We keep getting asked for a small bench dosing pump by aquarium keepers and small labs. They want to move water, dilute bleach or 70% ethanol without the liquid touching anything they can't flush or replace, so make it a peristaltic pump. It should use the soft 2.5 mm bore, 4.5 mm outside tube they already stock, with at least 25 mm standing clear at both ends for their hoses. Flow has to be set by hand anywhere from 16 to 38 mL/min, in either direction, against 0.8 bar. When it's stopped it mustn't siphon.

It runs from the usual 24 V wall adapter with a 5.5 x 2.1 mm plug, centre positive, and shouldn't draw more than 6 W running. If it jams, it should shut itself off. Rooms are 0 to 40 °C. Changing the tube must need no tools and no more than 35 N of hand force at any step. Tubes do split, and when one does the liquid must not reach the electrics. Shelf space is tight: keep it within 115 mm wide, 125 mm deep and 95 mm high over everything that sticks out, tube ends included, and under 250 g without the adapter.

Plan on 20,000 a year. We're a normal small-appliance maker: plastics and rubber moulding, sheet metal, machining, printing for prototypes and board assembly are all in house or nearby, and the usual catalogue suppliers cover motors, tube, controls and fasteners.

# The design

## What the tube asks for

The tube has two 1 mm walls. Squeezed to a gap of 1.5 mm, its 11.0 mm² of wall spreads to 11.0 / 1.5 = 7.3 mm wide. I estimate that this pushes on each roller with 35 to 45 N, still to be tested, and size the head for 45 N.

Pumping itself is light work. At an estimated 0.23 mL a turn, 0.8 bar needs 80,000 Pa x 0.23e-6 m³ / 2π = 2.9 N mm at the rotor. Most of the motor's effort goes into kneading the tube and into friction.

For margin I aim at 14 to 42 mL/min, or about 60 to 185 rotor turns a minute.

## Choices that set the layout

| Question | Taken | Rejected, and why |
|---|---|---|
| Slowing the motor | Plain motor shaft drives the rollers by friction | A gearmotor doesn't slip, but some 20 mm of gearbox would use up the 20 mm left for leads behind the motor |
| Number of rollers | Three | Two leave the shaft free to move sideways. Four of this size collide: centres 6.83 x √2 = 9.7 mm apart, rollers 11.35 mm across |
| Taking the tube's one-sided push | Tracks before and behind the tube | The shaft alone bends 0.3 mm under 45 N, and the squeeze is only 0.5 mm |
| Setting the speed | Board that chops the supply | A series rheostat at half voltage burns 12 V x 0.15 A = 1.8 W in a thumbnail-sized part |
| Case | Two moulded shells and two loose panels | A 1 mm steel box of this size weighs about 290 g, over the whole limit |

Loose panels also let every hole in front and rear lie along the mould's pull. Holes in the end walls of a one-piece tub would need slides.

## Three rollers round a bare shaft

The race has a radius of 14 mm, so the rollers' outer reach is 14 - 1.5 = 12.5 mm. With a 2.3 mm shaft, each roller is 12.5 - 1.15 = 11.35 mm across. The reduction is 2 + 2 x 11.35 / 2.3 = 11.9.

With 3% slip, 750 and 2,270 motor rpm give 14 and 42.6 mL/min. The race holds its full radius over 180 degrees and the rollers stand 120 degrees apart, so one always shuts the tube, also at rest.

The squeezed tube presses the rollers onto the shaft, so no preload spring is needed. At 37 N a roller and friction of 0.2, the shaft can pass 3 x 37 x 0.2 x 1.15 = 26 N mm. The motor's constant is (24 - 0.15 x 43) / 262 = 0.067 N m/A, so it gives 10 N mm at its running 0.15 A, less its own friction.

The carrier only spaces the rollers; its pins have 0.2 mm of play. The upper rollers bear on one track in the cover and one on the back plate, which leave a channel for the tube, 7.8 mm wide where it is flattened and 6 mm where it opens again. Eight pegs tie the cover's walls to the back plate.

## A head that comes off in the fingers

Two side latches hold the head on the front panel. Each is a lever on two short torsion bars of the back plate, with a 0.8 mm catch. The catch sits 11 mm behind the panel's face, so the bars twist only 3.7 degrees to clear it.

Pulling the head off the shaft takes 3 x 37 x 0.2 = 22 N. Pushing it on, 15 degree lead-ins on the rollers spread them over the shaft tip at an estimated 25 N.

Two more hooks hold the cover to the back plate. Their tails lie in the panel's pockets, so the cover can be released only with the head off. A clip in each port necks the tube from 4.5 to 3.6 mm, to stop it creeping.

## Where a split tube drains

A groove at the bottom of the back plate leads a leak out of the head. The panel is closed behind the pockets above and below the head, and the lower pocket drains to the front. Liquid that still enters the case leaves by two 3 mm holes in the floor. That is too late for the motor, where ethanol could catch fire at the brushes, so motor and latch slots need seals.

A box on the panel's back encloses each latch. The mould needs it open behind, so a lid is glued on afterwards, and what runs in can leave only by the slot, to the front.

The panel's edge, the lamp's hole and the potentiometer's bush aren't sealed yet. Ethanol that seeps in there gives off vapour beside the brushes, so all three need seals before release.

Polyurethane sealant, not in the model yet, is to close the gap round the motor's boss and the two screw holes; silicone's vapour would foul the brushes. A rubber seal turns with the shaft and rubs its lip on the boss, to keep liquid out of the bearing. It drags with an estimated 0.3 N x 0.5 x 3.35 mm = 0.5 N mm, which leaves at most 9.5 of the motor's 10 N mm for the rollers.

## Pieces, materials and tools

At 20,000 a year every shaped plastic piece earns a mould.

| Piece | Material, process | What the process asks |
|---|---|---|
| Upper and lower shell | ABS, injection moulding | 2.1 mm walls, 0.5 degree draft, cored screw pillars |
| Front and rear panel | ABS, injection moulding | Holes along the pull, gate hidden in the groove |
| Back plate, head cover | Acetal, injection moulding | Windows through which the tool forms the hooks; ports open to the back |
| Rollers | Acetal, injection moulding | Hollow, parted beside the tube's path |
| Carrier, cap | PA6, injection moulding | Cored pins, studs for heat-staking |
| Tube clips | PP, injection moulding | Flat, parted on the tooth |
| Latch lids | ABS, injection moulding | Same plastic as the panel, for a solvent joint |
| Shaft seal | EPDM rubber, compression moulding | Lip open along the pull |
| Hose joiners | PP, injection moulding | Slides form each barb without a split line |
| Speed board | FR4, etched and assembled | Holes for potentiometer and lamp |

Acetal suits the head because it springs well and slides easily. Bleach attacks it, so only the TPE tube and the PP joiners carry liquid.

Bought parts are the 24 V motor (27.7 mm stock can, winding and 28 mm shaft to order), tube, potentiometer, knob, lamp, two-pole on-off-on switch, power socket, screws, washers and feet. The switch swaps the motor's leads.

## Putting it together

1. Solder the potentiometer and lamp to the board.
2. Glue the latch lids to the front panel. Screw on the motor, with sealant round its boss and on its screws, and push the seal down its shaft. Then fit the board with the potentiometer's nut.
3. Fit switch and socket to the rear panel.
4. Put the rollers on the carrier and stake the cap.
5. Draw the tube round the rollers, add the clips, slide all into the cover and snap on the back plate.
6. Stand both panels in the lower shell, plug in the leads, close the upper shell and drive four screws from below.
7. Add feet and knob, push on the head and pack the two hose joiners loose.

## Check against the brief

| Target | Verdict |
|---|---|
| 16 to 38 mL/min, both ways | To be tested; worked at 14 to 42.6 |
| 0.8 bar, no siphoning | To be tested; one roller always shuts the tube |
| 25 mm of tube clear | Met: 28 and 29.5 mm |
| 24 V, 6 W running | Plug: met, the socket takes 5.5 x 2.1 mm and its centre pin is plus. Power to be tested; the motor is worked at 24 x 0.15 = 3.6 W, and at 24 x 0.22 = 5.3 W when the cut-out acts |
| Shuts off when jammed | Not met with a wet shaft; with a dry one to be tested: the board is to latch off above 0.22 A for about a second, and at the slowest setting a stalled motor draws only (0.067 x 79 + 0.15 x 43) / 43 = 0.27 A, less when warm |
| No tools, 35 N | No tools: met. Force to be tested; highest estimate 25 N, or 25 x 45 / 37 = 30 N with the full 45 N on each roller |
| Leak kept from electrics | Not met until panel edge, lamp, potentiometer and the motor's boss and screws are sealed; then to be tested, also with a worn lip on the shaft seal |
| 115 x 125 x 95 mm | Met: 100 x 111 x 83 mm, over head, switch lever and tube ends |
| Under 250 g | Met by estimate, 185 to 205 g |
| Water, bleach, ethanol; 0 to 40 °C | Materials chosen for it; tube life to be tested, and the motor's heat at 40 °C |

A wet shaft may slip below the current that trips the cut-out, and the motor then runs on against a jam. Before release, the board must also sense the rotor, and latch off when it stays still with the motor switched on. How to read the rotor through the closed panel has still to be worked out: a magnet in the carrier would be more than 10 mm from the nearest dry place for a sensor, which is beside the steel motor. The model doesn't yet have this rotor sensing, nor the circuit that chops the supply and cuts out: its board carries only potentiometer and lamp.

Weak spots that remain:

- There is no speed feedback, so flow drifts with slip, load and tube wear.
- A stalled motor draws up to 24 / 43 = 0.56 A until the cut-out acts.
- A split tube carrying bleach wets the acetal head, which must then be rinsed, and the steel shaft, which can rust; whether it needs another grade has still to be tested.
- The staked rotor can't be taken apart, so a worn roller means a new rotor.
- The cover's two side lugs carry nothing.

design.py (build123d, millimetres) builds the pieces and their assembly, and ends with product, the parts list, where each made piece names the folder of its shop programs. Its other words: bodies: what moves as one, the first standing still; joins: how the copies of a body hold; joints: a tree, each at 0 in the pose drawn; after: joints that move first; holds_by: the pair that keeps a setting, or hand, or load; flexible: thin and springy; stops: copies that meet at the end of a range; couples: gears, screws, belts and cables; followers: pushed along until they touch; springs: their two ends; cables: drawn only; order: each copy with the way it comes from, and how far; show: about six seconds of the product at work; set: formed after fitting; comes_out: pulls right out; beside: lies by the product; tube: a soft hose that may be pinched shut; planet: wheels on a carrier; limbs: a latch, tab or flap that bends as part of its piece; yearly: how many are made in a year; spec: the ratings, loads, sizes and flows of such a product. Part 1 of 2:

FILE: design.py
from math import atan, cos, degrees, hypot, radians, sin, tan

from build123d import *


DRAFT = 0.5
LEAN = tan(radians(DRAFT))
UP = (Align.CENTER, Align.CENTER, Align.MIN)
DOWN = (Align.CENTER, Align.CENTER, Align.MAX)

# Case. Each shell stands on the seam, z = 0.
WIDTH, DEPTH, WALL = 100, 76, 2.1
UPPER_H, UPPER_R, LOWER_H, LOWER_R = 31, 25, 30, 11
EDGE_R, RIM_W, RECESS = 2, 3.5, 1.5  # the rim round each panel
RIB_T = 1.5  # behind each panel
REVEAL = 0.3
TONGUE_W, TONGUE_H, TONGUE_L = 0.9, 1.2, 56
CRUSH_X, CRUSH_R, CRUSH = 20, 0.4, 0.04  # ribs that pinch the panels in their grooves
DRAIN_D, DRAINS = 3, [(x, -30) for x in (-15, 15)]
BANDS, BAND_W, BAND_PITCH, BAND_DEEP, BAND_X = 5, 4.6, 10.7, 0.2, 25  # the bands start with the corner
SCREWS = [(x, y) for x in (-41, 41) for y in (-10, 24)]
PILLAR_H, PILLAR_D, PILLAR_BORE, PILLAR_FLOOR = 10, 8.6, 6.2, 1.8
BOSS_D, PILOT_D, PILOT_DEEP = 5.8, 2.3, 12.2
FOOT_H, FEET = 3, [(x, y) for x in (-29, 29) for y in (-26, 26)]

# Panels. z = 0 is the outer face, y rises from the seam.
PANEL_T, PANEL_PLAY = 2, 0.15
AXIS_Y, HEAD_X, KNOB_X, LAMP_AT = 1, -22, 25, (36.5, 19)
MOTOR_WELL_D, MOTOR_WELL, MOTOR_WELL_WALL, MOUTH = 31, 6, 2, 0.4
MOTOR_Z = -MOTOR_WELL - PANEL_T
SLOT_IN, SLOT_OUT, SLOT_W = 16.8, 20.4, 3.9
SEAT_Z = -11  # the latches catch this far back, so that their bars twist only a little
BOX_IN, BOX_OUT, BOX_W, BOX_WALL, BOX_Z, LID_T, LID_PLUG = 14.3, 22, 7, 1.3, -15, 1.2, 0.8  # keeps leaks by the latches out of the case
SEAL_D, SEAL_LIP_D, SEAL_L, SEAL_GRIP = 4.8, 7, 2.8, 0.04  # on the motor's shaft
KNOB_WELL_D, LAMP_HOLE = 16, 4.2
KNOB_WELL = 4.5
POT_Z = -KNOB_WELL - PANEL_T
DIAL_R, DIAL_SWEEP, TICKS, TICK_IN, TICK_OUT, TICK_W, TICK_DEEP = 10, 270, 21, 8.7, 11.4, 0.45, 0.4
SWITCH_AT, SOCKET_AT = (-2, 1), (-22, -12)
VENTS, VENT_AT, VENT_W, VENT_L, VENT_PITCH = 5, (24, 8), 2, 18, 4.5

# Pump head. z runs forward from the panel along the shaft, y is up.
SHAFT_D, TUBE_D, TUBE_BORE = 2.3, 4.5, 2.5
RACE_R, HEAD_R, FLANK_R = 14, 16, 28
PLATE_T, TUBE_Z, STEP_Z, FACE_Z = 2, 11.8, 17, 21
RIM_R = RACE_R + (TUBE_Z - PLATE_T) * LEAN  # the race at the cover's rim
FLOOR_T, FACE_T = 1.4, 1.4  # behind and before the rotor
NOSE_R, NOSE_EDGE, BLEND_R, EYE_D = 13.9, 2, 0.7, 4.6
SHOULDER, VALLEY, DECK_Z = (11.7, 15.6), (3.8, 14.4), 10
CHANNEL = [(2, 3.9), (7, 3)]  # y and half width: 7.8 for the flattened tube of 7.3, and 6 where it opens again
ROOM_Z, CROWN_Z, RING_Z = TUBE_Z + CHANNEL[0][1], TUBE_Z - CHANNEL[0][1], TUBE_Z - CHANNEL[1][1]
PORT_X, PORT_W, PORT_SLOT, PORT_TOP = 8.5, 9.4, 5.2, 20.4
CLIP_Y, CLIP_T, CLIP_W, CLIP_SEAT, CLIP_MOUTH, CLIP_TOOTH = 15.5, 2.4, 6.8, 3.6, 3.2, 14
KEEPER_Y, KEEPER_T, SPIGOT_T, SPIGOT_PLAY, RING_PLAY, WEEP_W, WEEP_H = 18.1, 1.2, 1.2, 0.12, 0.05, 4, 1
LUG_IN, LUG_WEB, LUG_OUT, LUG_W, LUG_T, LUG_H, LUG_BEAD = 14.8, 16.2, 17.7, 6, 1, 3, 0.6
PADS, PAD_D, PAD_H = [(s * x, y) for x, y in ((13.6, 11.6), (14.2, -7.8), (5.7, -15.1)) for s in (-1, 1)], 2.4, 4.8
PEGS = [(s * x, y) for x, y in ((13.3, 11.5), (13.9, -7.6), (5.6, -14.8), (3.5, 15.7)) for s in (-1, 1)]  # 0.3 inside the pads' centres
PEG_HOLE, PEG_L, PEG_POINT, RING_R = 1.4, 1.8, 0.35, 15
LEDGE_R, LEDGE_W, LEDGE_Z = 17.4, 5.8, 7.4
EAR_W, BAR_OUT, BAR_RELIEF, ARM_W, FINGER_W, FINGER_T, FINGER_Z = 15.4, 18.9, 0.2, 3.5, 5.6, 1.2, 6.6
LATCH_WINDOW, LATCH_IN, LATCH_BAR = 15.9, 17.2, 9  # the window's two sides, and the length of the torsion bar beside it
HOOK_WINDOW, HOOK_IN, HOOK_BAR, SLIT_W = 16.8, 17.7, 11.8, 0.7
LATCH_CATCH, LATCH_ROCK, HOOK_CATCH, HOOK_ROCK, BARB_L, HOOK_NOSE, TIP_W, STOP_R = 0.8, 5.6, 0.5, 7, 2.2, 1.4, 1.4, 17
LATCH_Z, HOOK_Z, TAIL_Z, TAIL_R = SEAT_Z - 0.2, LEDGE_Z + 0.15, 0.5 - MOTOR_WELL, SLOT_OUT - 0.3
STUB_L, STUB_BEND_R, STUB_LEAN = 28, 22, 24

# Rotor: the shaft drives the rollers by friction; the squeezed tube presses them onto it.
# The upper rollers take the tube's push off the shaft, on a track to each side of the tube.
GAP = 1.5  # roller to race; 1.58 to 1.65 under 45 N from the tube, against two walls of 1
TRACK_R, TRACK_RELIEF, TRACK_LEAD = RACE_R - GAP, 0.2, 0.9  # the tracks' lower halves are relieved
ROLLER_D = TRACK_R - SHAFT_D / 2  # at the tube; the tread has draft, and the roller leans by as much to lie flat on the shaft
CROWN_D = ROLLER_D + 2 * (TUBE_Z - CROWN_Z) * LEAN
ORBIT_R = (SHAFT_D + ROLLER_D) / 2
NIP = 0.08  # preload: shaft, roller and squeezed tube are this much too large for the race; the head's give is all drawn at the shaft
REDUCTION = 2 + 2 * ROLLER_D / SHAFT_D
DISC_D, HUB_D, HUB_BORE = 20, 7.6, 4.8
DISC_T, CAP_T, HUB_L, HUB_LEAD, BORE_LEAD, PLAY = 1.4, 1.2, 3, 0.7, 0.9, 0.2
PIN_D, PIN_BORE, PIN_CORED, STUD_D, STUD_HOLE, STAKE_D = 3.6, 1.5, 6, 2.2, 2.4, 3.8
CARRIER_Z, CAP_Z = FLOOR_T + PLAY + DISC_T, FACE_Z - FACE_T - PLAY - CAP_T
ROLLER_Z, ROLLER_L = CARRIER_Z + PLAY, CAP_Z - CARRIER_Z - 2 * PLAY
TYRE_T, SPOKES, SPOKE_T = 1.4, 6, 0.9
ROLLER_CHAMFER, LEAD_L, LEAD_R, SLEEVE_D, WEB_T, DIMPLE_D, DIMPLE_DEEP = 0.4, 1.3, 0.35, 6, 1.4, 1.8, 0.6
DIMPLE_X = (SLEEVE_D + ROLLER_D - 2 * TYRE_T) / 4
ROTOR_ANGLE = 50

# Knob, bought with its core. z = 0 is its back, the pointer lies along +y.
KNOB_D, KNOB_L, KNOB_Z, KNOB_CHAMFER, KNOB_SET = 13.5, 14, -3.5, 0.6, 81
KNURLS, KNURL_L, POINTER_IN, POINTER_DEEP = 60, 11.5, 2.6, 0.35
KNOB_WALL, CORE_Z, SPLINE_Z, CORE_BORE = 0.75, 2, 6, 5.92

# Hose joiner for tube of 2.5 mm bore; two come loose with the pump
JOINER_L, JOINER_BORE, STEM_D, CREST_D, FLANGE_D, FLANGE_T, FLANGE_GAP = 21, 1.4, 2.9, 3.2, 7.2, 1.6, 2.8
BARB_Z = JOINER_L / 2 - 3

# Speed board, about the potentiometer's axis
BOARD_W, BOARD_H, BOARD_T, BOARD_R, BOARD_AT = 34, 45, 1.6, 2, (-2, -1)
POT_HOLE, LUG_SLOT = 1.1, (1.3, 2.4)
PLUGS, PLUG_PITCH, PLUG_H = {"J1": (6, -19.5), "J2": (-10, -19.5)}, 2, 6  # first pins of the JST PH headers for rear panel and motor
RESTS, REST_T, REST_L = [(-17.5, -20), (13.5, -20)], 1.2, 4

# Bought units
MOTOR_D, MOTOR_L, MOTOR_CAP, MOTOR_TAB_X, MOTOR_BOSS, MOTOR_SCREW_X, SHAFT_L = 27.7, 37.8, 5.5, 9, 10, 8, 28
WASHER_T = 0.5
POT_W, POT_L, POT_Y, POT_H, POT_BUSH, POT_SHAFT, POT_LEN, POT_TURN, SPLINES = 9.5, 10.6, -0.3, 10, 7, 6, 15, 300, 18
POT_PINS, POT_LUGS = [(x, -7.5) for x in (-2.5, 0, 2.5)], [(-4.8, 0), (4.8, 0)]
BOARD_Z = POT_Z - POT_H
LAMP_L, LAMP_PROUD, LAMP_PITCH = 8.6, 0.4, 2.54
SWITCH_PIVOT, SWITCH_H, SWITCH_TILT, SWITCH_TX, SWITCH_TY = 6.9, 9.7, 12.5, 4.7, 2.4
BUSH_R, BUSH_LIP_R = 2.2, 1.7
SHANK_R, SHANK_L, PLUNGER_R, PLUNGER_TOP, PLUNGER_REACH = 1.2, 4.75, 0.75, 1, 8.5  # from the lever's pivot; its shank stops on the bush's bore
DETENT_X, DETENT_RISE, DETENT_FALL, DETENT_R, DETENT_L, DETENT_W = 1, 35, 20, 0.3, 5.4, 1.7  # a crest to each side of the off seat, and the angles of its flanks
SPRING_WIRE, SPRING_D, SPRING_FREE, SPRING_L, SPRING_RATE = 0.28, 1.4, 8.4, 7, 3  # behind the plunger
SOCKET_NECK, SOCKET_FLATS, SOCKET_L = 12, 11, 14


def case_outline(high, radius, inset):
    """One shell seen from the front, inset from its outer face."""
    x, top = WIDTH / 2 - inset, high - inset
    with BuildSketch() as outline:
        Polygon((-x, 0), (x, 0), (x - top * LEAN, top), (top * LEAN - x, top), align=None)
        fillet(outline.vertices().group_by(Axis.Y)[-1], radius - inset)
    return outline.sketch


def case_slab(high, radius, inset, spans):
    """That outline over each span along y; the ends lean for draft."""
    with BuildPart() as slab:
        with BuildSketch(Plane.YZ):
            for a, b in spans:
                Polygon((a, 0), (b, 0), (b - high * LEAN, high), (a + high * LEAN, high), align=None)
        extrude(amount=WIDTH, both=True)
        with BuildSketch(Plane.XZ):
            add(case_outline(high, radius, inset))
        extrude(amount=DEPTH, both=True, mode=Mode.INTERSECT)
    return slab.part


def shell(high, radius):
    """A half case with a rim, a groove and a rib for each panel."""
    face, spare = DEPTH / 2 - RECESS, 0.1 + high * LEAN
    room = face - PANEL_T - RIB_T
    with BuildPart() as half:
        add(case_slab(high, radius, 0, [(-DEPTH / 2, DEPTH / 2)]))
        ends = half.faces().sort_by(Axis.Y)
        fillet([e for f in (ends[0], ends[-1]) for e in f.edges() if e.center().Z > 1], EDGE_R)
        add(case_slab(high, radius, RIM_W, [(-DEPTH, DEPTH)]), mode=Mode.SUBTRACT)
        grooves = [(y - PANEL_T / 2 - spare, y + PANEL_T / 2 + spare) for y in (face - PANEL_T / 2, PANEL_T / 2 - face)]
        add(case_slab(high, radius, WALL, [(-room, room), *grooves]), mode=Mode.SUBTRACT)
        with BuildSketch(Plane.XY.offset(high - WALL)):
            with GridLocations(2 * CRUSH_X, 2 * face - PANEL_T, 2, 2), GridLocations(0, PANEL_T + 2 * (CRUSH_R - CRUSH), 1, 2):
                Circle(CRUSH_R)
        extrude(amount=WALL - RIM_W, taper=2)
    return half.part


def make_upper_shell():
    with BuildPart() as posts:
        with BuildSketch(Plane.XY.offset(PILLAR_H)):
            with Locations(*SCREWS):
                Circle(BOSS_D / 2)
        extrude(amount=UPPER_H, taper=-DRAFT)
        add(case_slab(UPPER_H, UPPER_R, WALL / 2, [(-DEPTH, DEPTH)]), mode=Mode.INTERSECT)
    with BuildPart() as bands:
        with BuildSketch():
            with GridLocations(2 * BAND_X + WIDTH / 2, BAND_PITCH, 2, BANDS):
                Rectangle(WIDTH / 2, BAND_W)
        extrude(amount=UPPER_H + 1, taper=-DRAFT)
        add(case_slab(UPPER_H, UPPER_R, BAND_DEEP, [(-DEPTH, DEPTH)]), mode=Mode.SUBTRACT)
    with BuildPart() as upper:
        add(shell(UPPER_H, UPPER_R))
        add(bands.part, mode=Mode.SUBTRACT)
        add(posts.part)
        with BuildSketch(Plane.XY.offset(PILLAR_H)):
            with Locations(*SCREWS):
                Circle(PILOT_D / 2)
        extrude(amount=PILOT_DEEP, taper=DRAFT, mode=Mode.SUBTRACT)
        with Locations(*[(x, y, PILLAR_H) for x, y in SCREWS]):  # leads the screw in
            Cone(PILOT_D / 2 + 0.5, PILOT_D / 2 - 0.1, 0.6, align=UP, mode=Mode.SUBTRACT)
        Box(WIDTH - 2 * (WALL - TONGUE_W - 0.1), TONGUE_L + 0.4, TONGUE_H + 0.2, align=UP, mode=Mode.SUBTRACT)  # rebate
    return upper.part


def make_lower_shell():
    with BuildPart() as pillars:
        with BuildSketch(Plane.XY.offset(-PILLAR_H)):
            with Locations(*SCREWS):
                Circle(PILLAR_D / 2)
        extrude(amount=PILLAR_H + LOWER_H, taper=-DRAFT)
        with BuildSketch(Plane.XZ):
            add(case_outline(LOWER_H, LOWER_R, WALL / 2))
            Rectangle(WIDTH - WALL - 2, 3 * PILLAR_H)
        extrude(amount=DEPTH, both=True, mode=Mode.INTERSECT)
    with BuildPart() as lower:
        add(shell(LOWER_H, LOWER_R))
        add(pillars.part)
        with BuildSketch(Plane.XY.offset(PILLAR_FLOOR - PILLAR_H)):
            with Locations(*SCREWS):
                Circle(PILLAR_BORE / 2)
        extrude(amount=PILLAR_H + LOWER_H, taper=-DRAFT, mode=Mode.SUBTRACT)
        with Locations(*SCREWS):
            Hole(3.2 / 2)
        with Locations(*DRAINS):
            Hole(DRAIN_D / 2)
        with GridLocations(WIDTH - 2 * WALL + TONGUE_W, 0, 2, 1):
            Box(TONGUE_W, TONGUE_L, TONGUE_H, align=DOWN)
        with GridLocations(WIDTH, 0, 2, 1):
            Box(2 * REVEAL, DEPTH, REVEAL, align=UP, mode=Mode.SUBTRACT)  # shadow line of the seam
    return lower.part


def panel():
    with BuildPart() as plate:
        with BuildSketch():
            add(case_outline(UPPER_H, UPPER_R, WALL + PANEL_PLAY))
            add(case_outline(LOWER_H, LOWER_R, WALL + PANEL_PLAY), rotation=180)
        extrude(amount=-PANEL_T)
    return plate.part


def make_front_panel():
    head, knob = Plane((HEAD_X, AXIS_Y, 0)), Plane((KNOB_X, AXIS_Y, 0))
    with BuildSketch() as motor_well:  # blind pockets take the tails of the back plate's hooks; leaks run out by the lower one
        Circle(MOTOR_WELL_D / 2)
        Rectangle(SLOT_W, 2 * SLOT_OUT)
    with BuildSketch() as knob_well:
        Circle(KNOB_WELL_D / 2)
    with BuildPart() as front:
        add(panel())
        with BuildSketch(head.offset(-PANEL_T)):  # a box round each latch
            with PolarLocations((BOX_IN + BOX_OUT) / 2, 2):
                Rectangle(BOX_OUT - BOX_IN, BOX_W)
        extrude(amount=BOX_Z + PANEL_T, taper=DRAFT)
        for at, well, deep, wall in ((head, motor_well, MOTOR_WELL, MOTOR_WELL_WALL), (knob, knob_well, KNOB_WELL, PANEL_T)):
            with BuildSketch(at):
                add(well.sketch)
                offset(amount=wall, kind=Kind.INTERSECTION)
            extrude(amount=-deep - PANEL_T, taper=DRAFT)
            with BuildSketch(at):
                add(well.sketch)
            extrude(amount=-deep, taper=DRAFT, mode=Mode.SUBTRACT)
        with BuildSketch(head.offset(SEAT_Z)):  # a slot for each latch
            with PolarLocations((SLOT_IN + SLOT_OUT) / 2, 2):
                Rectangle(SLOT_OUT - SLOT_IN, SLOT_W)
        extrude(amount=-SEAT_Z, taper=DRAFT, mode=Mode.SUBTRACT)
        with BuildSketch(head.offset(BOX_Z)):  # room for the catch behind its seat, open to the back
            with PolarLocations((BOX_IN + BOX_OUT) / 2, 2):
                Rectangle(BOX_OUT - BOX_IN - 2 * BOX_WALL, BOX_W - 2 * BOX_WALL)
        extrude(amount=SEAT_Z - BOX_Z, taper=DRAFT, mode=Mode.SUBTRACT)
        mouths = front.faces().sort_by(Axis.Z)[-1].inner_wires().filter_by(lambda wire: wire.center().X < 0)
        chamfer(mouths.edges(), MOUTH)  # leads latches and spigot in
        with BuildSketch(knob.offset(-PANEL_T)):  # the board rests here when its plugs are pushed in
            with Locations(*RESTS):
                Rectangle(REST_T, REST_L)
        extrude(amount=BOARD_Z + PANEL_T, taper=DRAFT)
        with Locations(head):
            Hole((MOTOR_BOSS + 0.1) / 2)  # centres a 385 motor
            with GridLocations(2 * MOTOR_SCREW_X, 0, 2, 1):
                Hole(2.8 / 2)
        with Locations(knob):
            Hole((POT_BUSH + 0.3) / 2)  # M7 bush
            with Locations((0, POT_Y, POT_Z)), GridLocations(0, POT_L + 1.9, 1, 2):
                Box(POT_W, 1.6, 2, align=DOWN)  # cheeks keep the potentiometer from turning
        with Locations(LAMP_AT):
            Cone(LAMP_HOLE / 2 + 0.5, LAMP_HOLE / 2, PANEL_T, align=DOWN, mode=Mode.SUBTRACT)
        with BuildSketch(knob):  # dial: a long tick every 10%, a short one between
            start = 90 - DIAL_SWEEP / 2
            with BuildLine():
                CenterArc((0, 0), DIAL_R, start, DIAL_SWEEP)
            trace(line_width=TICK_W)
            for count, out in ((TICKS, DIAL_R), (TICKS // 2 + 1, TICK_OUT)):
                with PolarLocations((TICK_IN + out) / 2, count, start, DIAL_SWEEP, endpoint=True):
                    Rectangle(out - TICK_IN, TICK_W)
        extrude(amount=-TICK_DEEP, mode=Mode.SUBTRACT)
    return front.part


def make_latch_lid():
    """z = 0 lies on the back of a latch's box."""
    with BuildPart() as lid:
        with BuildSketch():
            Rectangle(BOX_OUT - BOX_IN - 0.3, BOX_W - 0.3)
        extrude(amount=-LID_T, taper=DRAFT)
        with BuildSketch():  # centres the lid in the box
            Rectangle(BOX_OUT - BOX_IN - 2 * BOX_WALL - 0.2, BOX_W - 2 * BOX_WALL - 0.2)
        extrude(amount=LID_PLUG, taper=DRAFT)
    return lid.part


def make_shaft_seal():
    """z = 0 is the face of the motor's boss, on which the lip rubs."""
    bore, lip = SHAFT_D / 2 - SEAL_GRIP, SEAL_LIP_D / 2
    with BuildPart() as seal:
        with BuildSketch(Plane.XZ):
            Polygon((bore, 0.7), (1.8, 0.7), (lip - 0.3, 0), (lip, 0), (SEAL_D / 2, 1.2), (SEAL_D / 2, SEAL_L), (bore, SEAL_L), align=None)
        revolve(axis=Axis.Z)
    return seal.part


def make_rear_panel():
    # Socket, switch and vents
    with BuildPart() as rear:
        add(panel())
        with BuildSketch():
            with Locations(SOCKET_AT):  # 5.5 x 2.1 barrel socket, M12 with flats
                Circle(SOCKET_NECK / 2 + 0.1)
                Rectangle(2 * SOCKET_NECK, SOCKET_FLATS + 0.2, mode=Mode.INTERSECT)
            with Locations(SWITCH_AT):  # M6 toggle switch
                Circle(6.2 / 2)
            with Locations(VENT_AT), GridLocations(VENT_PITCH, 0, VENTS, 1):
                SlotOverall(VENT_L, VENT_W, rotation=90)
        extrude(amount=-PANEL_T, mode=Mode.SUBTRACT)
        with Locations((*SWITCH_AT, -PANEL_T)), GridLocations(0, 14.2, 1, 2):
            Box(10, 1.6, 2, align=DOWN)  # cheeks keep the switch from turning
    return rear.part


def head_outline():
    with BuildSketch() as outline:
        with BuildLine():
            TangentArc((HEAD_R, 0), SHOULDER, tangent=(0, 1))
            Polyline(SHOULDER, (PORT_X - 1, SHOULDER[1]), VALLEY)
            mirror(about=Plane.YZ)
            Line(VALLEY, (-VALLEY[0], VALLEY[1]))
            CenterArc((0, 0), HEAD_R, 180, 180)
        make_face()
        fillet(outline.vertices().group_by(Axis.Y)[-1], 2)
    return outline.sketch


def race_outline(radius):
    """A half circle below, which opens into a flank toward each port."""
    with BuildSketch() as outline:
        with BuildLine():
            loop = CenterArc((0, 0), radius, 180, 180)
            flank = JernArc(loop @ 1, (0, 1), FLANK_R, 26)
            mirror(flank, Plane.YZ)
            ThreePointArc(flank @ 1, (0, radius), (-(flank @ 1).X, (flank @ 1).Y))
        make_face()
    return outline.sketch


def port_block(width, low, high):
    """A U round the right-hand tube, open to the back, with draft on all sides."""
    length = TUBE_Z - PLATE_T
    with BuildPart() as block:
        with BuildSketch(Plane.XY.offset(PLATE_T)):
            with Locations((PORT_X, (low + high) / 2)):
                Rectangle(width + 2 * length * LEAN, high - low)
        extrude(amount=length + width, taper=DRAFT)
        with BuildSketch(Plane.XZ):
            with Locations((PORT_X, TUBE_Z)):
                Circle(width / 2 + 0.01)
                Rectangle(2 * width, length, align=(Align.CENTER, Align.MAX))
        extrude(amount=-2 * high, mode=Mode.INTERSECT)
    return block.part


def land(inner, outer):
    """The flat strip behind a lug, along which the tool reaches the lug's back."""
    with BuildPart() as strip:
        for z in (PLATE_T, STEP_Z):
            lean = (STEP_Z - z) * LEAN
            with BuildSketch(Plane((inner, 0, z))):
                Rectangle(outer - inner - lean, LUG_W + 2 * lean, align=(Align.MIN, Align.CENTER))
        loft(ruled=True)
    return strip.part


def pair(part):
    """A right-hand feature and its mirror image."""
    return [part, part.mirror(Plane.YZ)]


def beside_tube(side):
    """All that lies before (1) or behind (-1) the tube's channel."""
    far = 2 * HEAD_R
    edge = [(-far, CHANNEL[0][1]), *CHANNEL, (far, CHANNEL[1][1]), (far, far), (-far, far)]
    with BuildPart() as beside:
        with BuildSketch(Plane.YZ):
            Polygon(*[(y, TUBE_Z + side * z) for y, z in edge][::side], align=None)
        extrude(amount=far, both=True)
    return beside.part


def track(start, end, taper):
    """The rollers' room from start to end. Its upper half follows their treads, which fall away to both sides of the crown."""
    radius = SHAFT_D / 2 + CROWN_D + abs(CROWN_Z - start) * tan(radians(taper))
    with BuildPart() as room:
        with BuildSketch(Plane((0, -TRACK_RELIEF / 2, start))):
            SlotCenterToCenter(TRACK_RELIEF, 2 * radius, rotation=90)
        extrude(amount=end - start, taper=taper)
    return room.part


def track_edge(part, low, high):
    """The edges where a track meets the tube's channel."""
    return [e for e in part.edges() if all(low < p.Z < high and hypot(p.X, p.Y) < TRACK_R + 2 * TRACK_RELIEF for p in (e @ 0, e @ 0.5, e @ 1))]


def make_cover():
    rim, foot_y = Plane.XY.offset(PLATE_T), VALLEY[1] - 0.3
    with BuildPart() as lug:
        with BuildSketch(Plane.XY.offset(STEP_Z)):
            with Locations(((LUG_IN + LUG_OUT) / 2, 0)):
                Rectangle(LUG_OUT - LUG_IN, LUG_W)
            with Locations((LUG_WEB + LUG_W / 2, 0)):
                Rectangle(LUG_W, LUG_W - 2 * LUG_T, mode=Mode.SUBTRACT)
            with Locations((LUG_OUT - LUG_BEAD / 2, 0)), GridLocations(0, LUG_W - 2 * LUG_BEAD, 1, 2):
                Circle(LUG_BEAD)
        extrude(amount=LUG_H)
        add(land(LUG_IN, LUG_WEB))
    with BuildPart() as pads:  # bosses round the sockets
        with BuildSketch(rim):
            with Locations(*PADS):
                Circle(PAD_D / 2)
        extrude(amount=PAD_H, taper=1)
        fillet(pads.edges().group_by(Axis.Z)[-1], 0.5)
    with BuildPart() as port:
        add(port_block(PORT_W, 10, PORT_TOP))
        fillet([e for e in port.faces().sort_by(Axis.Y)[-1].edges() if e.center().Z > PLATE_T + 1], 0.3)
    with BuildPart() as nose:
        with BuildSketch(Plane.XZ):
            foot, edge = (NOSE_R, STEP_Z), (NOSE_R - (FACE_Z - STEP_Z) * LEAN, FACE_Z)
            Polygon((0, ROOM_Z), (LUG_IN, ROOM_Z), (LUG_IN, STEP_Z), foot, edge, (0, FACE_Z), align=None)
            for corner, radius in ((foot, BLEND_R), (edge, NOSE_EDGE)):
                fillet(vertices().sort_by_distance((*corner, 0))[0], radius)
        revolve(axis=Axis.Z)
        split(bisect_by=Plane.XZ.offset(-foot_y))
    with BuildPart() as deck:  # between the ports; it falls to the nose
        with BuildSketch(Plane.YZ):
            Polygon((NOSE_R - 1, PLATE_T), (SHOULDER[1], PLATE_T), (SHOULDER[1] - 0.1, DECK_Z), (foot_y, STEP_Z - 1), (NOSE_R - 1, STEP_Z - 1), align=None)
        extrude(amount=PORT_X, both=True)
    with BuildPart() as race:
        with BuildSketch(rim):
            add(race_outline(RIM_R))
        extrude(amount=ROOM_Z - PLATE_T + 1, taper=DRAFT)
        add(beside_tube(1), mode=Mode.SUBTRACT)
        with Locations(rim):  # leads the tube in
            Cone(RIM_R + MOUTH, RIM_R - MOUTH, 2 * MOUTH, align=UP)
    with BuildPart() as hollow:  # the front track and the hollow of the nose
        add(track(PLATE_T, FACE_Z - FACE_T, 2 * DRAFT))
        chamfer(hollow.edges().group_by(Axis.Z)[-1], CAP_T)
    with BuildPart() as roof:  # just clears the rollers, and keeps the rotor upright while the head is open
        with BuildSketch(Plane((0, TRACK_R, ROOM_Z))):
            Rectangle(2 * PORT_X - PORT_SLOT + 1, 4)
        extrude(amount=RING_Z + PLAY - ROOM_Z, taper=DRAFT)
        with Locations((0, RING_PLAY)):
            add(hollow.part, mode=Mode.SUBTRACT)
        with Locations((0, 0, RING_Z + PLAY)):
            Cone(TRACK_R + TRACK_LEAD, TRACK_R, TRACK_LEAD, align=UP, mode=Mode.SUBTRACT)
    with BuildPart() as cover:
        with BuildSketch(rim):
            add(head_outline())
        extrude(amount=STEP_Z - PLATE_T)
        draft(cover.faces().filter_by(Axis.Z, reverse=True), rim, 1)
        fillet(cover.edges().group_by(Axis.Z)[-1], 0.8)
        add([nose.part, deck.part, *pair(port.part), *pair(lug.part), pads.part])
        with BuildSketch(rim):  # ledges for the back plate's hooks
            Rectangle(LEDGE_W, 2 * LEDGE_R)
            Rectangle(2 * PORT_X, LEDGE_R, align=(Align.CENTER, Align.MIN))
        extrude(amount=LEDGE_Z - PLATE_T, taper=DRAFT)
        with BuildSketch(rim):  # stops behind the latches' pads
            Rectangle(2 * STOP_R, ARM_W)
        extrude(amount=FINGER_Z - PLATE_T, taper=DRAFT)
        add([race.part, hollow.part], mode=Mode.SUBTRACT)
        chamfer(track_edge(cover.part, TUBE_Z, ROOM_Z + 0.1), ROLLER_CHAMFER)
        add(roof.part)
        add(pair(port_block(PORT_SLOT, 9, PORT_TOP + 1)), mode=Mode.SUBTRACT)
        add(pair(port_block(CLIP_W + 0.2, CLIP_Y - 0.15, CLIP_Y + CLIP_T + 0.15)), mode=Mode.SUBTRACT)
        with Locations(rim), Locations(*PEGS):  # sockets for the back plate's pegs
            Cylinder(PEG_HOLE / 2, PEG_L + 0.4, align=UP, mode=Mode.SUBTRACT)
        Hole(EYE_D / 2)
    return cover.part


def make_back_plate():
    with BuildPart() as latch:  # a lever on two torsion bars; pinching its pad lifts the barb
        barb, tip = SLOT_IN - LATCH_CATCH, LATCH_Z - BARB_L
        with BuildSketch(Plane.XZ):
            Polygon((BAR_OUT, BAR_RELIEF), (LATCH_IN, BAR_RELIEF), (LATCH_IN - 0.1, LATCH_Z), (barb, LATCH_Z), (barb, LATCH_Z - 0.4),
                    (LATCH_IN + 0.3, tip), (BAR_OUT - 0.5, tip), (BAR_OUT - 0.1, LATCH_Z), align=None)
        extrude(amount=ARM_W / 2, both=True)
        with BuildSketch(Plane.YZ):  # draft, and a point that finds the slot
            with BuildLine():
                Polyline((0, PLATE_T), (ARM_W / 2, PLATE_T), (ARM_W / 2 + (LATCH_Z - PLATE_T) * LEAN, LATCH_Z), (TIP_W / 2, tip), (0, tip))
                mirror(about=Plane.YZ)
            make_face()
        extrude(amount=SLOT_OUT, mode=Mode.INTERSECT)
        with BuildSketch(Plane((BAR_OUT - FINGER_T / 2, 0, PLATE_T))):
            Rectangle(FINGER_T, FINGER_W)
        extrude(amount=FINGER_Z - PLATE_T, taper=DRAFT)
    with BuildPart() as hook:  # snaps over a ledge of the cover; with the head off, pinching both tails opens both hooks
        barb, tip = LEDGE_R - HOOK_CATCH, HOOK_Z + HOOK_NOSE
        with BuildSketch(Plane.YZ):
            Polygon((HOOK_IN + 0.05, TAIL_Z), (BAR_OUT, TAIL_Z), (TAIL_R, 0), (TAIL_R, PLATE_T), (BAR_OUT, PLATE_T), (BAR_OUT - 0.1, tip), (HOOK_IN + 0.3, tip),
                    (barb, HOOK_Z + 0.2), (barb, HOOK_Z), (HOOK_IN - 0.1, HOOK_Z), (HOOK_IN, PLATE_T), (HOOK_IN, 0), align=None)
        extrude(amount=ARM_W / 2, both=True)
    with BuildPart() as spigot:  # centres the head in the panel; its two ribs stop the tails
        with BuildSketch():
            Circle(MOTOR_WELL_D / 2 - SPIGOT_PLAY)
            Rectangle(ARM_W, 2 * HOOK_WINDOW)
        extrude(amount=TAIL_Z, taper=DRAFT)
        chamfer(spigot.edges().group_by(Axis.Z)[0].filter_by(GeomType.LINE, reverse=True), MOUTH)
        with BuildSketch():
            Circle(MOTOR_WELL_D / 2 - SPIGOT_PLAY - SPIGOT_T)
        extrude(amount=TAIL_Z, taper=-DRAFT, mode=Mode.SUBTRACT)
    rollers = track(TUBE_Z, FLOOR_T, DRAFT)
    with BuildPart() as ring:  # the rear track; it also centres the cover and guides the tube
        with BuildSketch(Plane.XY.offset(PLATE_T)):
            add(race_outline(RIM_R - RING_PLAY))
            Circle(RING_R, mode=Mode.INTERSECT)
        extrude(amount=TUBE_Z - PLATE_T, taper=DRAFT)
        add(beside_tube(-1), mode=Mode.INTERSECT)
        add(rollers, mode=Mode.SUBTRACT)
        chamfer(track_edge(ring.part, PLATE_T + 1, TUBE_Z), 0.3)
        with Locations((0, 0, RING_Z)):  # draws a leaning rotor upright as the head is shut
            Cone(TRACK_R, TRACK_R + TRACK_LEAD, TRACK_LEAD, align=DOWN, mode=Mode.SUBTRACT)
            Cone(RACE_R - PLAY + RING_Z, RACE_R - PLAY, RING_Z, align=DOWN, mode=Mode.INTERSECT)  # leads the cover on
    with BuildPart() as peg:  # the pegs carry the tube's push from the cover's walls to the rear track
        Cylinder(PEG_HOLE / 2 - RING_PLAY, PEG_L, align=UP)
        chamfer(peg.edges().group_by(Axis.Z)[-1], PEG_POINT)
    with BuildPart() as plate:
        with BuildSketch():
            add(head_outline())
            with Locations(*PEGS):
                Circle(PEG_HOLE / 2)
            with PolarLocations(0, 2, angular_range=180):
                RectangleRounded(2 * BAR_OUT, EAR_W, 1.5)
            with GridLocations(2 * PORT_X, 0, 2, 1):
                Rectangle(PORT_W + 0.2, PORT_TOP, align=(Align.CENTER, Align.MIN))
            for turn, inner, outer, length in ((0, LATCH_WINDOW, LATCH_IN, LATCH_BAR), (90, HOOK_WINDOW, HOOK_IN, HOOK_BAR)):
                with PolarLocations((inner + outer) / 2, 2, turn):
                    SlotOverall(length, outer - inner, rotation=90, mode=Mode.SUBTRACT)
            with Locations((0, BAR_OUT + SLIT_W / 2)):  # frees the upper hook's bar from the ports
                SlotOverall(HOOK_BAR, SLIT_W, mode=Mode.SUBTRACT)
        extrude(amount=PLATE_T)
        with PolarLocations(LATCH_IN + 1, 2):
            Box(2, LATCH_BAR - 1, BAR_RELIEF, align=UP, mode=Mode.SUBTRACT)
        with PolarLocations(0, 2):
            add(latch.part)
            add(hook.part)
        add(rollers, mode=Mode.SUBTRACT)
        add([spigot.part, ring.part])
        with Locations((0, 0, PLATE_T)), Locations(*PEGS):
            add(peg.part)
        with Locations((0, -HOOK_WINDOW, PLATE_T - WEEP_H)):  # a split tube weeps under the cover's rim into the lower hook's window
            Box(WEEP_W, HOOK_WINDOW - TRACK_R + 0.5, TUBE_Z, align=(Align.CENTER, Align.MIN, Align.MIN), mode=Mode.SUBTRACT)
        Cylinder(HUB_D / 2 + PLAY + SPIGOT_T, HUB_L - FLOOR_T, align=DOWN)  # bearing for the carrier's hub
        with Locations((0, 0, FLOOR_T)):
            CounterSinkHole(HUB_D / 2 + PLAY, HUB_D / 2 + PLAY + BORE_LEAD, HUB_L, 90)
        with Locations((0, 0, PLATE_T)), GridLocations(2 * PORT_X, 0, 2, 1):
            with Locations((0, (KEEPER_Y + PORT_TOP) / 2)):  # closes the end of each port
                Box(PORT_SLOT - 0.1, PORT_TOP - KEEPER_Y, 1, align=UP)
        with BuildSketch(Plane.XY.offset(PLATE_T + 1)):  # keepers behind the tube
            with Locations((0, KEEPER_Y + KEEPER_T / 2)), GridLocations(2 * PORT_X, 0, 2, 1):
                Rectangle(PORT_SLOT - 0.1, KEEPER_T)
        extrude(amount=TUBE_Z - TUBE_D / 2 - PLATE_T - 1.1, taper=DRAFT)
    return plate.part


def make_tube_clip():
    leg = TUBE_Z - PLATE_T - 0.1
    with BuildPart() as clip:
        with BuildSketch():
            Circle(CLIP_W / 2)
            Rectangle(CLIP_W, leg, align=(Align.CENTER, Align.MAX))
        extrude(amount=CLIP_T)
        with BuildSketch(Plane.XY.offset(CLIP_T / 2)):  # a blunt tooth runs round the seat and necks the tube
            Circle(CLIP_SEAT / 2)
            Polygon((-CLIP_MOUTH / 2, 0), (-CLIP_SEAT / 2, -leg), (CLIP_SEAT / 2, -leg), (CLIP_MOUTH / 2, 0), align=None)
        extrude(amount=CLIP_T / 2, both=True, taper=-CLIP_TOOTH, mode=Mode.SUBTRACT)
    return clip.part


def tube_path():
    """The centre line, from the left end round the race to the right end."""
    r = RACE_R - TUBE_D / 2
    turn = 2 * atan((r - PORT_X) / CLIP_Y)
    flank = FLANK_R - TUBE_D / 2
    with BuildLine() as path:
        loop = CenterArc((0, 0), r, 180, 180)
        inward = JernArc(loop @ 1, (0, 1), flank, degrees(turn))
        upward = JernArc(inward @ 1, inward % 1, CLIP_Y / sin(turn) - flank, -degrees(turn))
        mirror([inward, upward], Plane.YZ)
        Line((-PORT_X, CLIP_Y), (-PORT_X, PORT_TOP + STUB_L))
        port = Line(upward @ 1, (PORT_X, PORT_TOP))
        bend = JernArc(port @ 1, (0, 1), STUB_BEND_R, STUB_LEAN)
        PolarLine(bend @ 1, STUB_L + 1.5 - bend.length, 90 + STUB_LEAN)
    return path.wire()


def make_pump_tube():
    # Round all along; in use the rollers flatten it against the race
    with BuildPart() as tube:
        with BuildSketch(Plane((-PORT_X, PORT_TOP + STUB_L, 0), z_dir=(0, -1, 0))):
            Circle(TUBE_D / 2)
            Circle(TUBE_BORE / 2, mode=Mode.SUBTRACT)
        sweep(path=tube_path())
    return tube.part


def make_roller():
    """z = 0 is the front end."""
    r, crown, lead = ROLLER_D / 2, ROLLER_Z + ROLLER_L - CROWN_Z, ROLLER_L - ROLLER_CHAMFER
    front, rear = CROWN_D / 2 - (crown - ROLLER_CHAMFER) * LEAN, CROWN_D / 2 - 2 * (lead - LEAD_L - crown) * LEAN
    with BuildPart() as roller:
        with BuildSketch(Plane.XZ):  # a lead-in of 15 degrees lets the shaft spread the rollers
            Polygon((0, 0), (front - ROLLER_CHAMFER, 0), (front, ROLLER_CHAMFER), (CROWN_D / 2, crown), (rear, lead - LEAD_L), (rear - LEAD_R, lead),
                    (rear - LEAD_R - ROLLER_CHAMFER, ROLLER_L), (0, ROLLER_L), align=None)
        revolve(axis=Axis.Z)
        for end in (Plane.XY, Plane((0, 0, ROLLER_L), x_dir=(1, 0, 0), z_dir=(0, 0, -1))):
            with BuildSketch(end):  # spokes keep the tyre round
                Circle(r - TYRE_T)
                Circle(SLEEVE_D / 2, mode=Mode.SUBTRACT)
                with PolarLocations(DIMPLE_X, SPOKES):
                    Rectangle(2 * TYRE_T, SPOKE_T, mode=Mode.SUBTRACT)
            extrude(amount=(ROLLER_L - WEB_T) / 2, taper=DRAFT, mode=Mode.SUBTRACT)
        with Locations((DIMPLE_X, 0, ROLLER_L)):  # sinks the gate under the thrust face
            Cylinder(DIMPLE_D / 2, DIMPLE_DEEP, align=DOWN, mode=Mode.SUBTRACT)
        Hole(PIN_D / 2 + PLAY)
    return roller.part


def make_carrier(stud=None):
    """With its studs heat-staked flush into the cap, or as moulded, with plain studs of that length."""
    shoulder = CAP_Z - CARRIER_Z
    with BuildPart() as carrier:
        Cylinder(DISC_D / 2, DISC_T, align=DOWN)
        Cylinder(HUB_D / 2, DISC_T + HUB_L, align=DOWN)
        chamfer(carrier.edges().group_by(Axis.Z)[0], HUB_LEAD)
        Hole(HUB_BORE / 2)
        with BuildSketch():
            with PolarLocations(ORBIT_R, 3):
                Circle(PIN_D / 2)
        extrude(amount=shoulder, taper=DRAFT)
        with BuildSketch(Plane.XY.offset(-DISC_T)):  # cores the pins
            with PolarLocations(ORBIT_R, 3):
                Circle(PIN_BORE / 2)
        extrude(amount=PIN_CORED, taper=DRAFT, mode=Mode.SUBTRACT)
        with Locations((0, 0, shoulder)), PolarLocations(ORBIT_R, 3):
            Cylinder(STUD_D / 2, stud or CAP_T, align=UP)
            if not stud:
                with Locations((0, 0, CAP_T)):
                    Cone(STUD_D / 2, STAKE_D / 2, (STAKE_D - STUD_D) / 2, align=DOWN)
    return carrier.part


def make_carrier_cap():
    with BuildPart() as cap:
        Cylinder(DISC_D / 2, CAP_T, align=UP)
        chamfer(cap.edges().group_by(Axis.Z)[-1], ROLLER_CHAMFER)
        Hole(HUB_BORE / 2)
        with Locations((0, 0, CAP_T)), PolarLocations(ORBIT_R, 3):
            CounterSinkHole(STUD_HOLE / 2, STAKE_D / 2, CAP_T, 90)  # for the staked studs
    return cap.part


def make_knob():
    with BuildPart() as knob:
        Cylinder(KNOB_D / 2, KNOB_L, align=UP)
        chamfer(knob.edges().group_by(Axis.Z)[-1], KNOB_CHAMFER)
        Cylinder(KNOB_D / 2 - KNOB_WALL, KNOB_L - KNOB_WALL, align=UP, mode=Mode.SUBTRACT)
        with PolarLocations(KNOB_D / 2, KNURLS):  # fine straight knurl, which ends in a ring
            Box(0.25, 0.25, KNURL_L, rotation=(0, 0, 45), align=UP, mode=Mode.SUBTRACT)
        with Locations((0, 0, KNURL_L)):
            Torus(KNOB_D / 2, 0.25, mode=Mode.SUBTRACT)
        with Locations((0, POINTER_IN, KNOB_L)):  # engraved pointer
            Cone(0, POINTER_DEEP, POINTER_DEEP, align=DOWN, mode=Mode.SUBTRACT)
        with BuildSketch(Plane.XZ.offset(-POINTER_IN)):
            Polygon((-POINTER_DEEP, KNOB_L), (0, KNOB_L - POINTER_DEEP), (POINTER_DEEP, KNOB_L), align=None)
        extrude(amount=-KNOB_D / 2, mode=Mode.SUBTRACT)
    return knob.part


def make_knob_core():
    with BuildPart() as core:
        with BuildSketch():  # for a 6 mm shaft with 18 splines
            Circle(KNOB_D / 2 - KNOB_WALL)
            Circle(CORE_BORE / 2, mode=Mode.SUBTRACT)
            with PolarLocations(POT_SHAFT / 2, SPLINES, 180 / SPLINES):
                Circle(0.2)
        extrude(amount=KNOB_L - KNOB_WALL - CORE_Z)
        Cylinder(POT_BUSH / 2 + 0.2, SPLINE_Z - CORE_Z, align=UP, mode=Mode.SUBTRACT)
    return core.part


def make_joiner():
    end, seat = JOINER_L / 2, FLANGE_GAP / 2 + FLANGE_T
    with BuildPart() as joiner:
        with BuildSketch(Plane.XZ):
            Polygon((JOINER_BORE / 2 - 0.1, 0), (2, 0), (2, FLANGE_GAP / 2), (FLANGE_D / 2, FLANGE_GAP / 2), (FLANGE_D / 2, seat), (STEM_D / 2, seat),
                    (STEM_D / 2, BARB_Z), (CREST_D / 2, BARB_Z), (TUBE_BORE / 2, end), (JOINER_BORE / 2, end), align=None)
            mirror(about=Plane.XZ)
        revolve(axis=Axis.Z)
    return joiner.part


LAMP_ON_BOARD = (LAMP_AT[0] - KNOB_X, LAMP_AT[1] - AXIS_Y)
LAMP_PINS = [(LAMP_ON_BOARD[0] + s * LAMP_PITCH / 2, LAMP_ON_BOARD[1]) for s in (-1, 1)]


def make_speed_board():
    with BuildPart() as board:
        with BuildSketch():
            with Locations(BOARD_AT):
                RectangleRounded(BOARD_W, BOARD_H, BOARD_R)
            with Locations(*POT_PINS):
                Circle(POT_HOLE / 2, mode=Mode.SUBTRACT)
            with Locations(*POT_LUGS):
                SlotOverall(LUG_SLOT[1], LUG_SLOT[0], rotation=90, mode=Mode.SUBTRACT)
            with Locations(*LAMP_PINS):
                Circle(0.9 / 2, mode=Mode.SUBTRACT)
        extrude(amount=BOARD_T)
    return board.part


def make_motor():
    with BuildPart() as motor:
        Cylinder(MOTOR_D / 2, MOTOR_L - MOTOR_CAP, align=DOWN)
        fillet(motor.edges().group_by(Axis.Z)[-1], 0.9)
        Cylinder(MOTOR_D / 2 - 0.5, MOTOR_L, align=DOWN)
        Cylinder(MOTOR_BOSS / 2, 2, align=UP)
        with Locations((0, 0, -MOTOR_L)):
            Cylinder(MOTOR_BOSS / 2, 2.5, align=DOWN)
            with GridLocations(2 * MOTOR_TAB_X, 0, 2, 1):
                Box(0.4, 2.8, 5, align=DOWN)  # terminals
        Cylinder(SHAFT_D / 2 + 0.02, 24, mode=Mode.SUBTRACT)
        with GridLocations(2 * MOTOR_SCREW_X, 0, 2, 1):
            Cylinder(2.5 / 2, 3, align=DOWN, mode=Mode.SUBTRACT)
    return motor.part


def make_motor_shaft():
    with BuildPart() as shaft:
        with Locations((0, 0, SHAFT_L)):
            Cylinder(SHAFT_D / 2, SHAFT_L + 11.9, align=DOWN)
        chamfer(shaft.edges().group_by(Axis.Z)[-1], 0.4)
    return shaft.part


def make_pot_body():
    with BuildPart() as body:
        with Locations((0, POT_Y)):
            Box(POT_W, POT_L, POT_H, align=DOWN)
        with Locations((0, -5.55, -5)):
            Box(POT_W - 1, 4.5, 1.6)
        with Locations(*[(x, y, -5) for x, y in POT_PINS]):
            Box(0.9, 0.5, POT_H - 1.5, align=DOWN)
        with Locations(*POT_LUGS):
            Box(0.8, 1.8, POT_H + 3.5, align=DOWN)
        Cylinder(POT_BUSH / 2, 5, align=UP)
        with Locations((0, 0, -2)):
            Cylinder(POT_SHAFT / 2 + 0.06, 10, align=UP, mode=Mode.SUBTRACT)
    return body.part


def make_pot_shaft():
    with BuildPart() as shaft:
        with Locations((0, 0, POT_LEN)):
            Cylinder(POT_SHAFT / 2, POT_LEN + 1.8, align=DOWN)
        chamfer(shaft.edges().group_by(Axis.Z)[-1], 0.4)
        with Locations((0, 0, POT_LEN)):
            Box(1, POT_SHAFT, 7, align=DOWN, mode=Mode.SUBTRACT)  # split
            with PolarLocations(POT_SHAFT / 2, SPLINES, 180 / SPLINES):
                Box(0.5, 0.4, 7, align=DOWN, mode=Mode.SUBTRACT)
    return shaft.part


def nut(flats, bore, high):
    with BuildPart() as hexagon:
        with BuildSketch():
            RegularPolygon(flats / 2, 6, major_radius=False)
            Circle(bore / 2, mode=Mode.SUBTRACT)
        extrude(amount=high)
    return hexagon.part


def make_lamp():
    with BuildPart() as lamp:
        Cylinder(2.5, LAMP_L - 2.5, align=UP)
        Cylinder(2.9, 1, align=UP)
        with Locations((0, 0, LAMP_L - 2.5)):
            Sphere(2.5)
        Cylinder(2.4, LAMP_PROUD - LAMP_L - BOARD_Z, align=DOWN)  # spacer
        with GridLocations(LAMP_PITCH, 0, 2, 1):
            Box(0.5, 0.5, LAMP_PROUD - LAMP_L - BOARD_Z + 3, align=DOWN)
    return lamp.part


def make_switch_body():
    seat = SWITCH_PIVOT - PLUNGER_REACH - PLUNGER_R / cos(radians(DETENT_RISE))
    crest, side = seat + DETENT_X * tan(radians(DETENT_RISE)), DETENT_L / 2
    foot = crest - (side - DETENT_X) * tan(radians(DETENT_FALL))
    with BuildPart() as body:
        Box(13.2, 12.2, SWITCH_H, align=DOWN)
        Cylinder(3, 9, align=UP)
        with Locations((0, 0, SWITCH_PIVOT)):  # the spring presses the lever's ball against the bush's lip
            Cylinder(BUSH_R, SWITCH_PIVOT, align=DOWN, mode=Mode.SUBTRACT)
            Sphere(BUSH_R, mode=Mode.SUBTRACT)
            Cylinder(BUSH_LIP_R, BUSH_R, align=UP, mode=Mode.SUBTRACT)
        Cone(BUSH_R + 0.25, BUSH_R, 1, align=UP, mode=Mode.SUBTRACT)  # clears the plunger's swing
        with BuildSketch(Plane.XZ):  # greased detent: the middle seat holds off; past a crest the plunger throws the lever onto its stop
            Polygon((0, seat), (DETENT_X, crest), (side, foot), (side, 0), (-side, 0), (-side, foot), (-DETENT_X, crest), align=None)
            fillet(vertices().group_by(Axis.Y)[-2], DETENT_R)
        extrude(amount=DETENT_W / 2, both=True, mode=Mode.SUBTRACT)
        with Locations((0, 0, -SWITCH_H)), GridLocations(SWITCH_TX, 2 * SWITCH_TY, 3, 2):
            Box(0.8, 2, 4.2, align=DOWN)  # terminals
    return body.part


def make_switch_lever():
    with BuildPart() as lever:
        Sphere(2.16)
        Cone(1, 1.5, 11, align=UP)
        with Locations((0, 0, 11)):
            Sphere(1.5)
        Cylinder(SHANK_R, SHANK_L, align=DOWN)
        with Locations((0, 0, PLUNGER_TOP + SPRING_L)):  # takes spring and plunger
            Cylinder(PLUNGER_R + 0.025, PLUNGER_TOP + SPRING_L + SHANK_L, align=DOWN, mode=Mode.SUBTRACT)
    return lever.part


def make_switch_plunger():
    with BuildPart() as plunger:
        Sphere(PLUNGER_R)
        Cylinder(PLUNGER_R, PLUNGER_REACH + PLUNGER_TOP, align=UP)
    return plunger.part


def make_switch_spring():
    with BuildPart() as spring:
        Cylinder(SPRING_D / 2, SPRING_L, align=UP)
        Hole(SPRING_D / 2 - SPRING_WIRE)
    return spring.part

def make_socket():
    with BuildPart() as socket:
        Cylinder(SOCKET_NECK / 2, SOCKET_L, align=DOWN)
        Box(SOCKET_NECK, SOCKET_FLATS, 2 * SOCKET_L, mode=Mode.INTERSECT)
        Cylinder(6.9, 2, align=UP)
        with Locations((0, 0, -8)):
            Cylinder(6.3 / 2, 10, align=UP, mode=Mode.SUBTRACT)
            Cylinder(1, 9, align=UP)  # centre pin, plus
        with Locations((0, 0, -SOCKET_L)), GridLocations(0, 4, 1, 3):
            Box(2.2, 0.4, 4.5, align=DOWN)  # solder tags
    return socket.part


def pan_screw(d, length, head_d, head_h, point):
    with BuildPart() as screw:
        Cylinder(d / 2, length, align=DOWN)
        chamfer(screw.edges().group_by(Axis.Z)[0], point)
        Cylinder(head_d / 2, head_h, align=UP)
        fillet(screw.edges().group_by(Axis.Z)[-1], 1)
        with Locations((0, 0, head_h)), PolarLocations(0, 2, angular_range=180):
            Box(d, 0.6, 1.2, align=DOWN, mode=Mode.SUBTRACT)
    return screw.part


def make_washer():
    with BuildPart() as washer:
        Cylinder(6 / 2, WASHER_T, align=UP)
        Hole(2.7 / 2)
    return washer.part


def make_foot():
    with BuildPart() as foot:
        Cone(4.2, 5, FOOT_H, align=DOWN)
    return foot.part


SEAM_Z = FOOT_H + LOWER_H
CASE = Pos(0, DEPTH / 2, SEAM_Z)
FRONT = Pos(0, RECESS, SEAM_Z) * Rot(90, 0, 0)
REAR = Pos(0, DEPTH - RECESS, SEAM_Z) * Rot(0, 0, 180) * Rot(90, 0, 0)
HEAD, DIAL = FRONT * Pos(HEAD_X, AXIS_Y), FRONT * Pos(KNOB_X, AXIS_Y)
MOTOR, ROTOR = HEAD * Pos(0, 0, MOTOR_Z), HEAD * Rot(0, 0, ROTOR_ANGLE)
ROLLERS = [ROTOR * Rot(0, 0, 120 * k) * Pos(ORBIT_R - NIP, 0, TUBE_Z) * Rot(0, -DRAFT, 0) * Pos(0, 0, ROLLER_Z + ROLLER_L - TUBE_Z) * Rot(180, 0, 0) for k in range(3)]
KNOB, BOARD = DIAL * Rot(0, 0, -KNOB_SET), DIAL * Pos(0, 0, BOARD_Z - BOARD_T)
SWITCH, SOCKET = REAR * Pos(*SWITCH_AT, -PANEL_T), REAR * Pos(*SOCKET_AT)
LEVER = SWITCH * Pos(0, 0, SWITCH_PIVOT)

if __name__ == "__main__":
    roller, clip, joiner, washer, foot, lid = make_roller(), make_tube_clip(), make_joiner(), make_washer(), make_foot(), make_latch_lid()
    case_screw, motor_screw = pan_screw(2.9, 9.5, 5.5, 2.4, 1), pan_screw(2.5, 5, 5, 2.1, 0.3)
    assembly = Compound(children=[
        CASE * Rot(0, 180, 0) * make_lower_shell(),  # Lower shell-1
        CASE * make_upper_shell(),  # Upper shell-1
        FRONT * make_front_panel(),  # Front panel-1
        *[HEAD * Pos(s * (BOX_IN + BOX_OUT) / 2, 0, BOX_Z) * lid for s in (-1, 1)],  # Latch lid
        REAR * make_rear_panel(),  # Rear panel-1
        *[CASE * Pos(x, y, PILLAR_H - PILLAR_FLOOR) * Rot(180, 0, 0) * case_screw for x, y in SCREWS],  # Case screw
        *[CASE * Pos(x, y, -LOWER_H) * foot for x, y in FEET],  # Foot
        MOTOR * make_motor(),  # Motor-1
        MOTOR * make_motor_shaft(),  # Motor shaft-1
        HEAD * Pos(0, 0, -MOTOR_WELL) * make_shaft_seal(),  # Shaft seal-1
        *[HEAD * Pos(s * MOTOR_SCREW_X, 0, -MOTOR_WELL) * washer for s in (-1, 1)],  # Spring washer
        *[HEAD * Pos(s * MOTOR_SCREW_X, 0, WASHER_T - MOTOR_WELL) * motor_screw for s in (-1, 1)],  # Motor screw
        HEAD * make_back_plate(),  # Back plate-1
        HEAD * make_cover(),  # Head cover-1
        HEAD * Pos(0, 0, TUBE_Z) * make_pump_tube(),  # Pump tube-1
        *[HEAD * Pos(s * PORT_X, CLIP_Y + CLIP_T, TUBE_Z) * Rot(90, 0, 0) * clip for s in (-1, 1)],  # Tube clip
        ROTOR * Pos(0, 0, CARRIER_Z) * make_carrier(),  # Carrier-1
        ROTOR * Pos(0, 0, CAP_Z) * make_carrier_cap(),  # Carrier cap-1
        *[place * roller for place in ROLLERS],  # Roller
        BOARD * make_speed_board(),  # Speed board-1
        DIAL * Pos(0, 0, POT_Z) * make_pot_body(),  # Potentiometer-1
        KNOB * Pos(0, 0, POT_Z) * make_pot_shaft(),  # Potentiometer shaft-1
        DIAL * Pos(0, 0, -KNOB_WELL) * nut(10, POT_BUSH, 2),  # Potentiometer nut-1
        KNOB * Pos(0, 0, KNOB_Z) * make_knob(),  # Knob-1
        KNOB * Pos(0, 0, KNOB_Z + CORE_Z) * make_knob_core(),  # Knob core-1
        FRONT * Pos(*LAMP_AT, LAMP_PROUD - LAMP_L) * make_lamp(),  # Lamp-1
        SWITCH * make_switch_body(),  # Reversing switch-1
        LEVER * make_switch_lever(),  # Switch lever-1
        LEVER * Pos(0, 0, -PLUNGER_REACH) * make_switch_plunger(),  # Switch plunger-1
        LEVER * Pos(0, 0, PLUNGER_TOP) * make_switch_spring(),  # Switch spring-1
        SWITCH * Pos(0, 0, PANEL_T) * nut(8, 6, 2),  # Switch nut-1
        SOCKET * make_socket(),  # Power socket-1
        SOCKET * Pos(0, 0, -PANEL_T - 4.3) * nut(14, SOCKET_NECK, 4.3),  # Socket nut-1
        *[Pos(x, DEPTH + 14, FLANGE_D / 2) * Rot(90, 0, 0) * joiner for x in (-32, -22)],  # Hose joiner
    ])


def at(place, x=0, y=0, z=0):
    """A point of a placed piece, in the product's frame."""
    return [round(v, 3) for v in (place * Pos(x, y, z)).position]


def lead(colour, start, leaves, end, arrives):
    return {"d": 1.4, "finish": colour + " plastic", "through": [["frame", start, leaves], ["frame", end, arrives]]}


def plug(ref, pin):
    return at(BOARD, PLUGS[ref][0] - (pin - 1) * PLUG_PITCH, PLUGS[ref][1], -PLUG_H)


def terminal(column, row):
    return at(SWITCH, column * SWITCH_TX, row * SWITCH_TY, -SWITCH_H - 4)


def thread(male, d, pitch, a, b, x=0):
    return {"male": male, "d": d, "pitch": pitch, "from": [x, 0, a], "to": [x, 0, b]}


FORE, AFT, RISE, FALL = [0, -1, 0], [0, 1, 0], [0, 0, 1], [0, 0, -1]
MOTOR_NAME = "brushed DC pump motor 385, 24 V 5 W, 2500 rpm at 0.15 A, 43 ohm, shaft 2.3 x 28"  # stock can; winding and shaft to order
POT_NAME = "upright board potentiometer 100k linear, 9 mm, with M7 bush and 6 mm splined shaft"
KNOB_NAME = "aluminium control knob 13.5 x 14, black, with nylon core for a 6 mm shaft with 18 splines"
SWITCH_NAME = f"miniature two-pole toggle switch, on-off-on, 3 A, M6 bush, with compression spring {SPRING_WIRE} x {SPRING_D}, free length {SPRING_FREE}, {SPRING_RATE} N/mm"
SOCKET_NAME = "panel DC power socket for 5.5 x 2.1 plugs, 24 V 1 A, M12 neck"
WHITE, BLUE = "#f2f1ec plastic", "#1560d8 plastic"
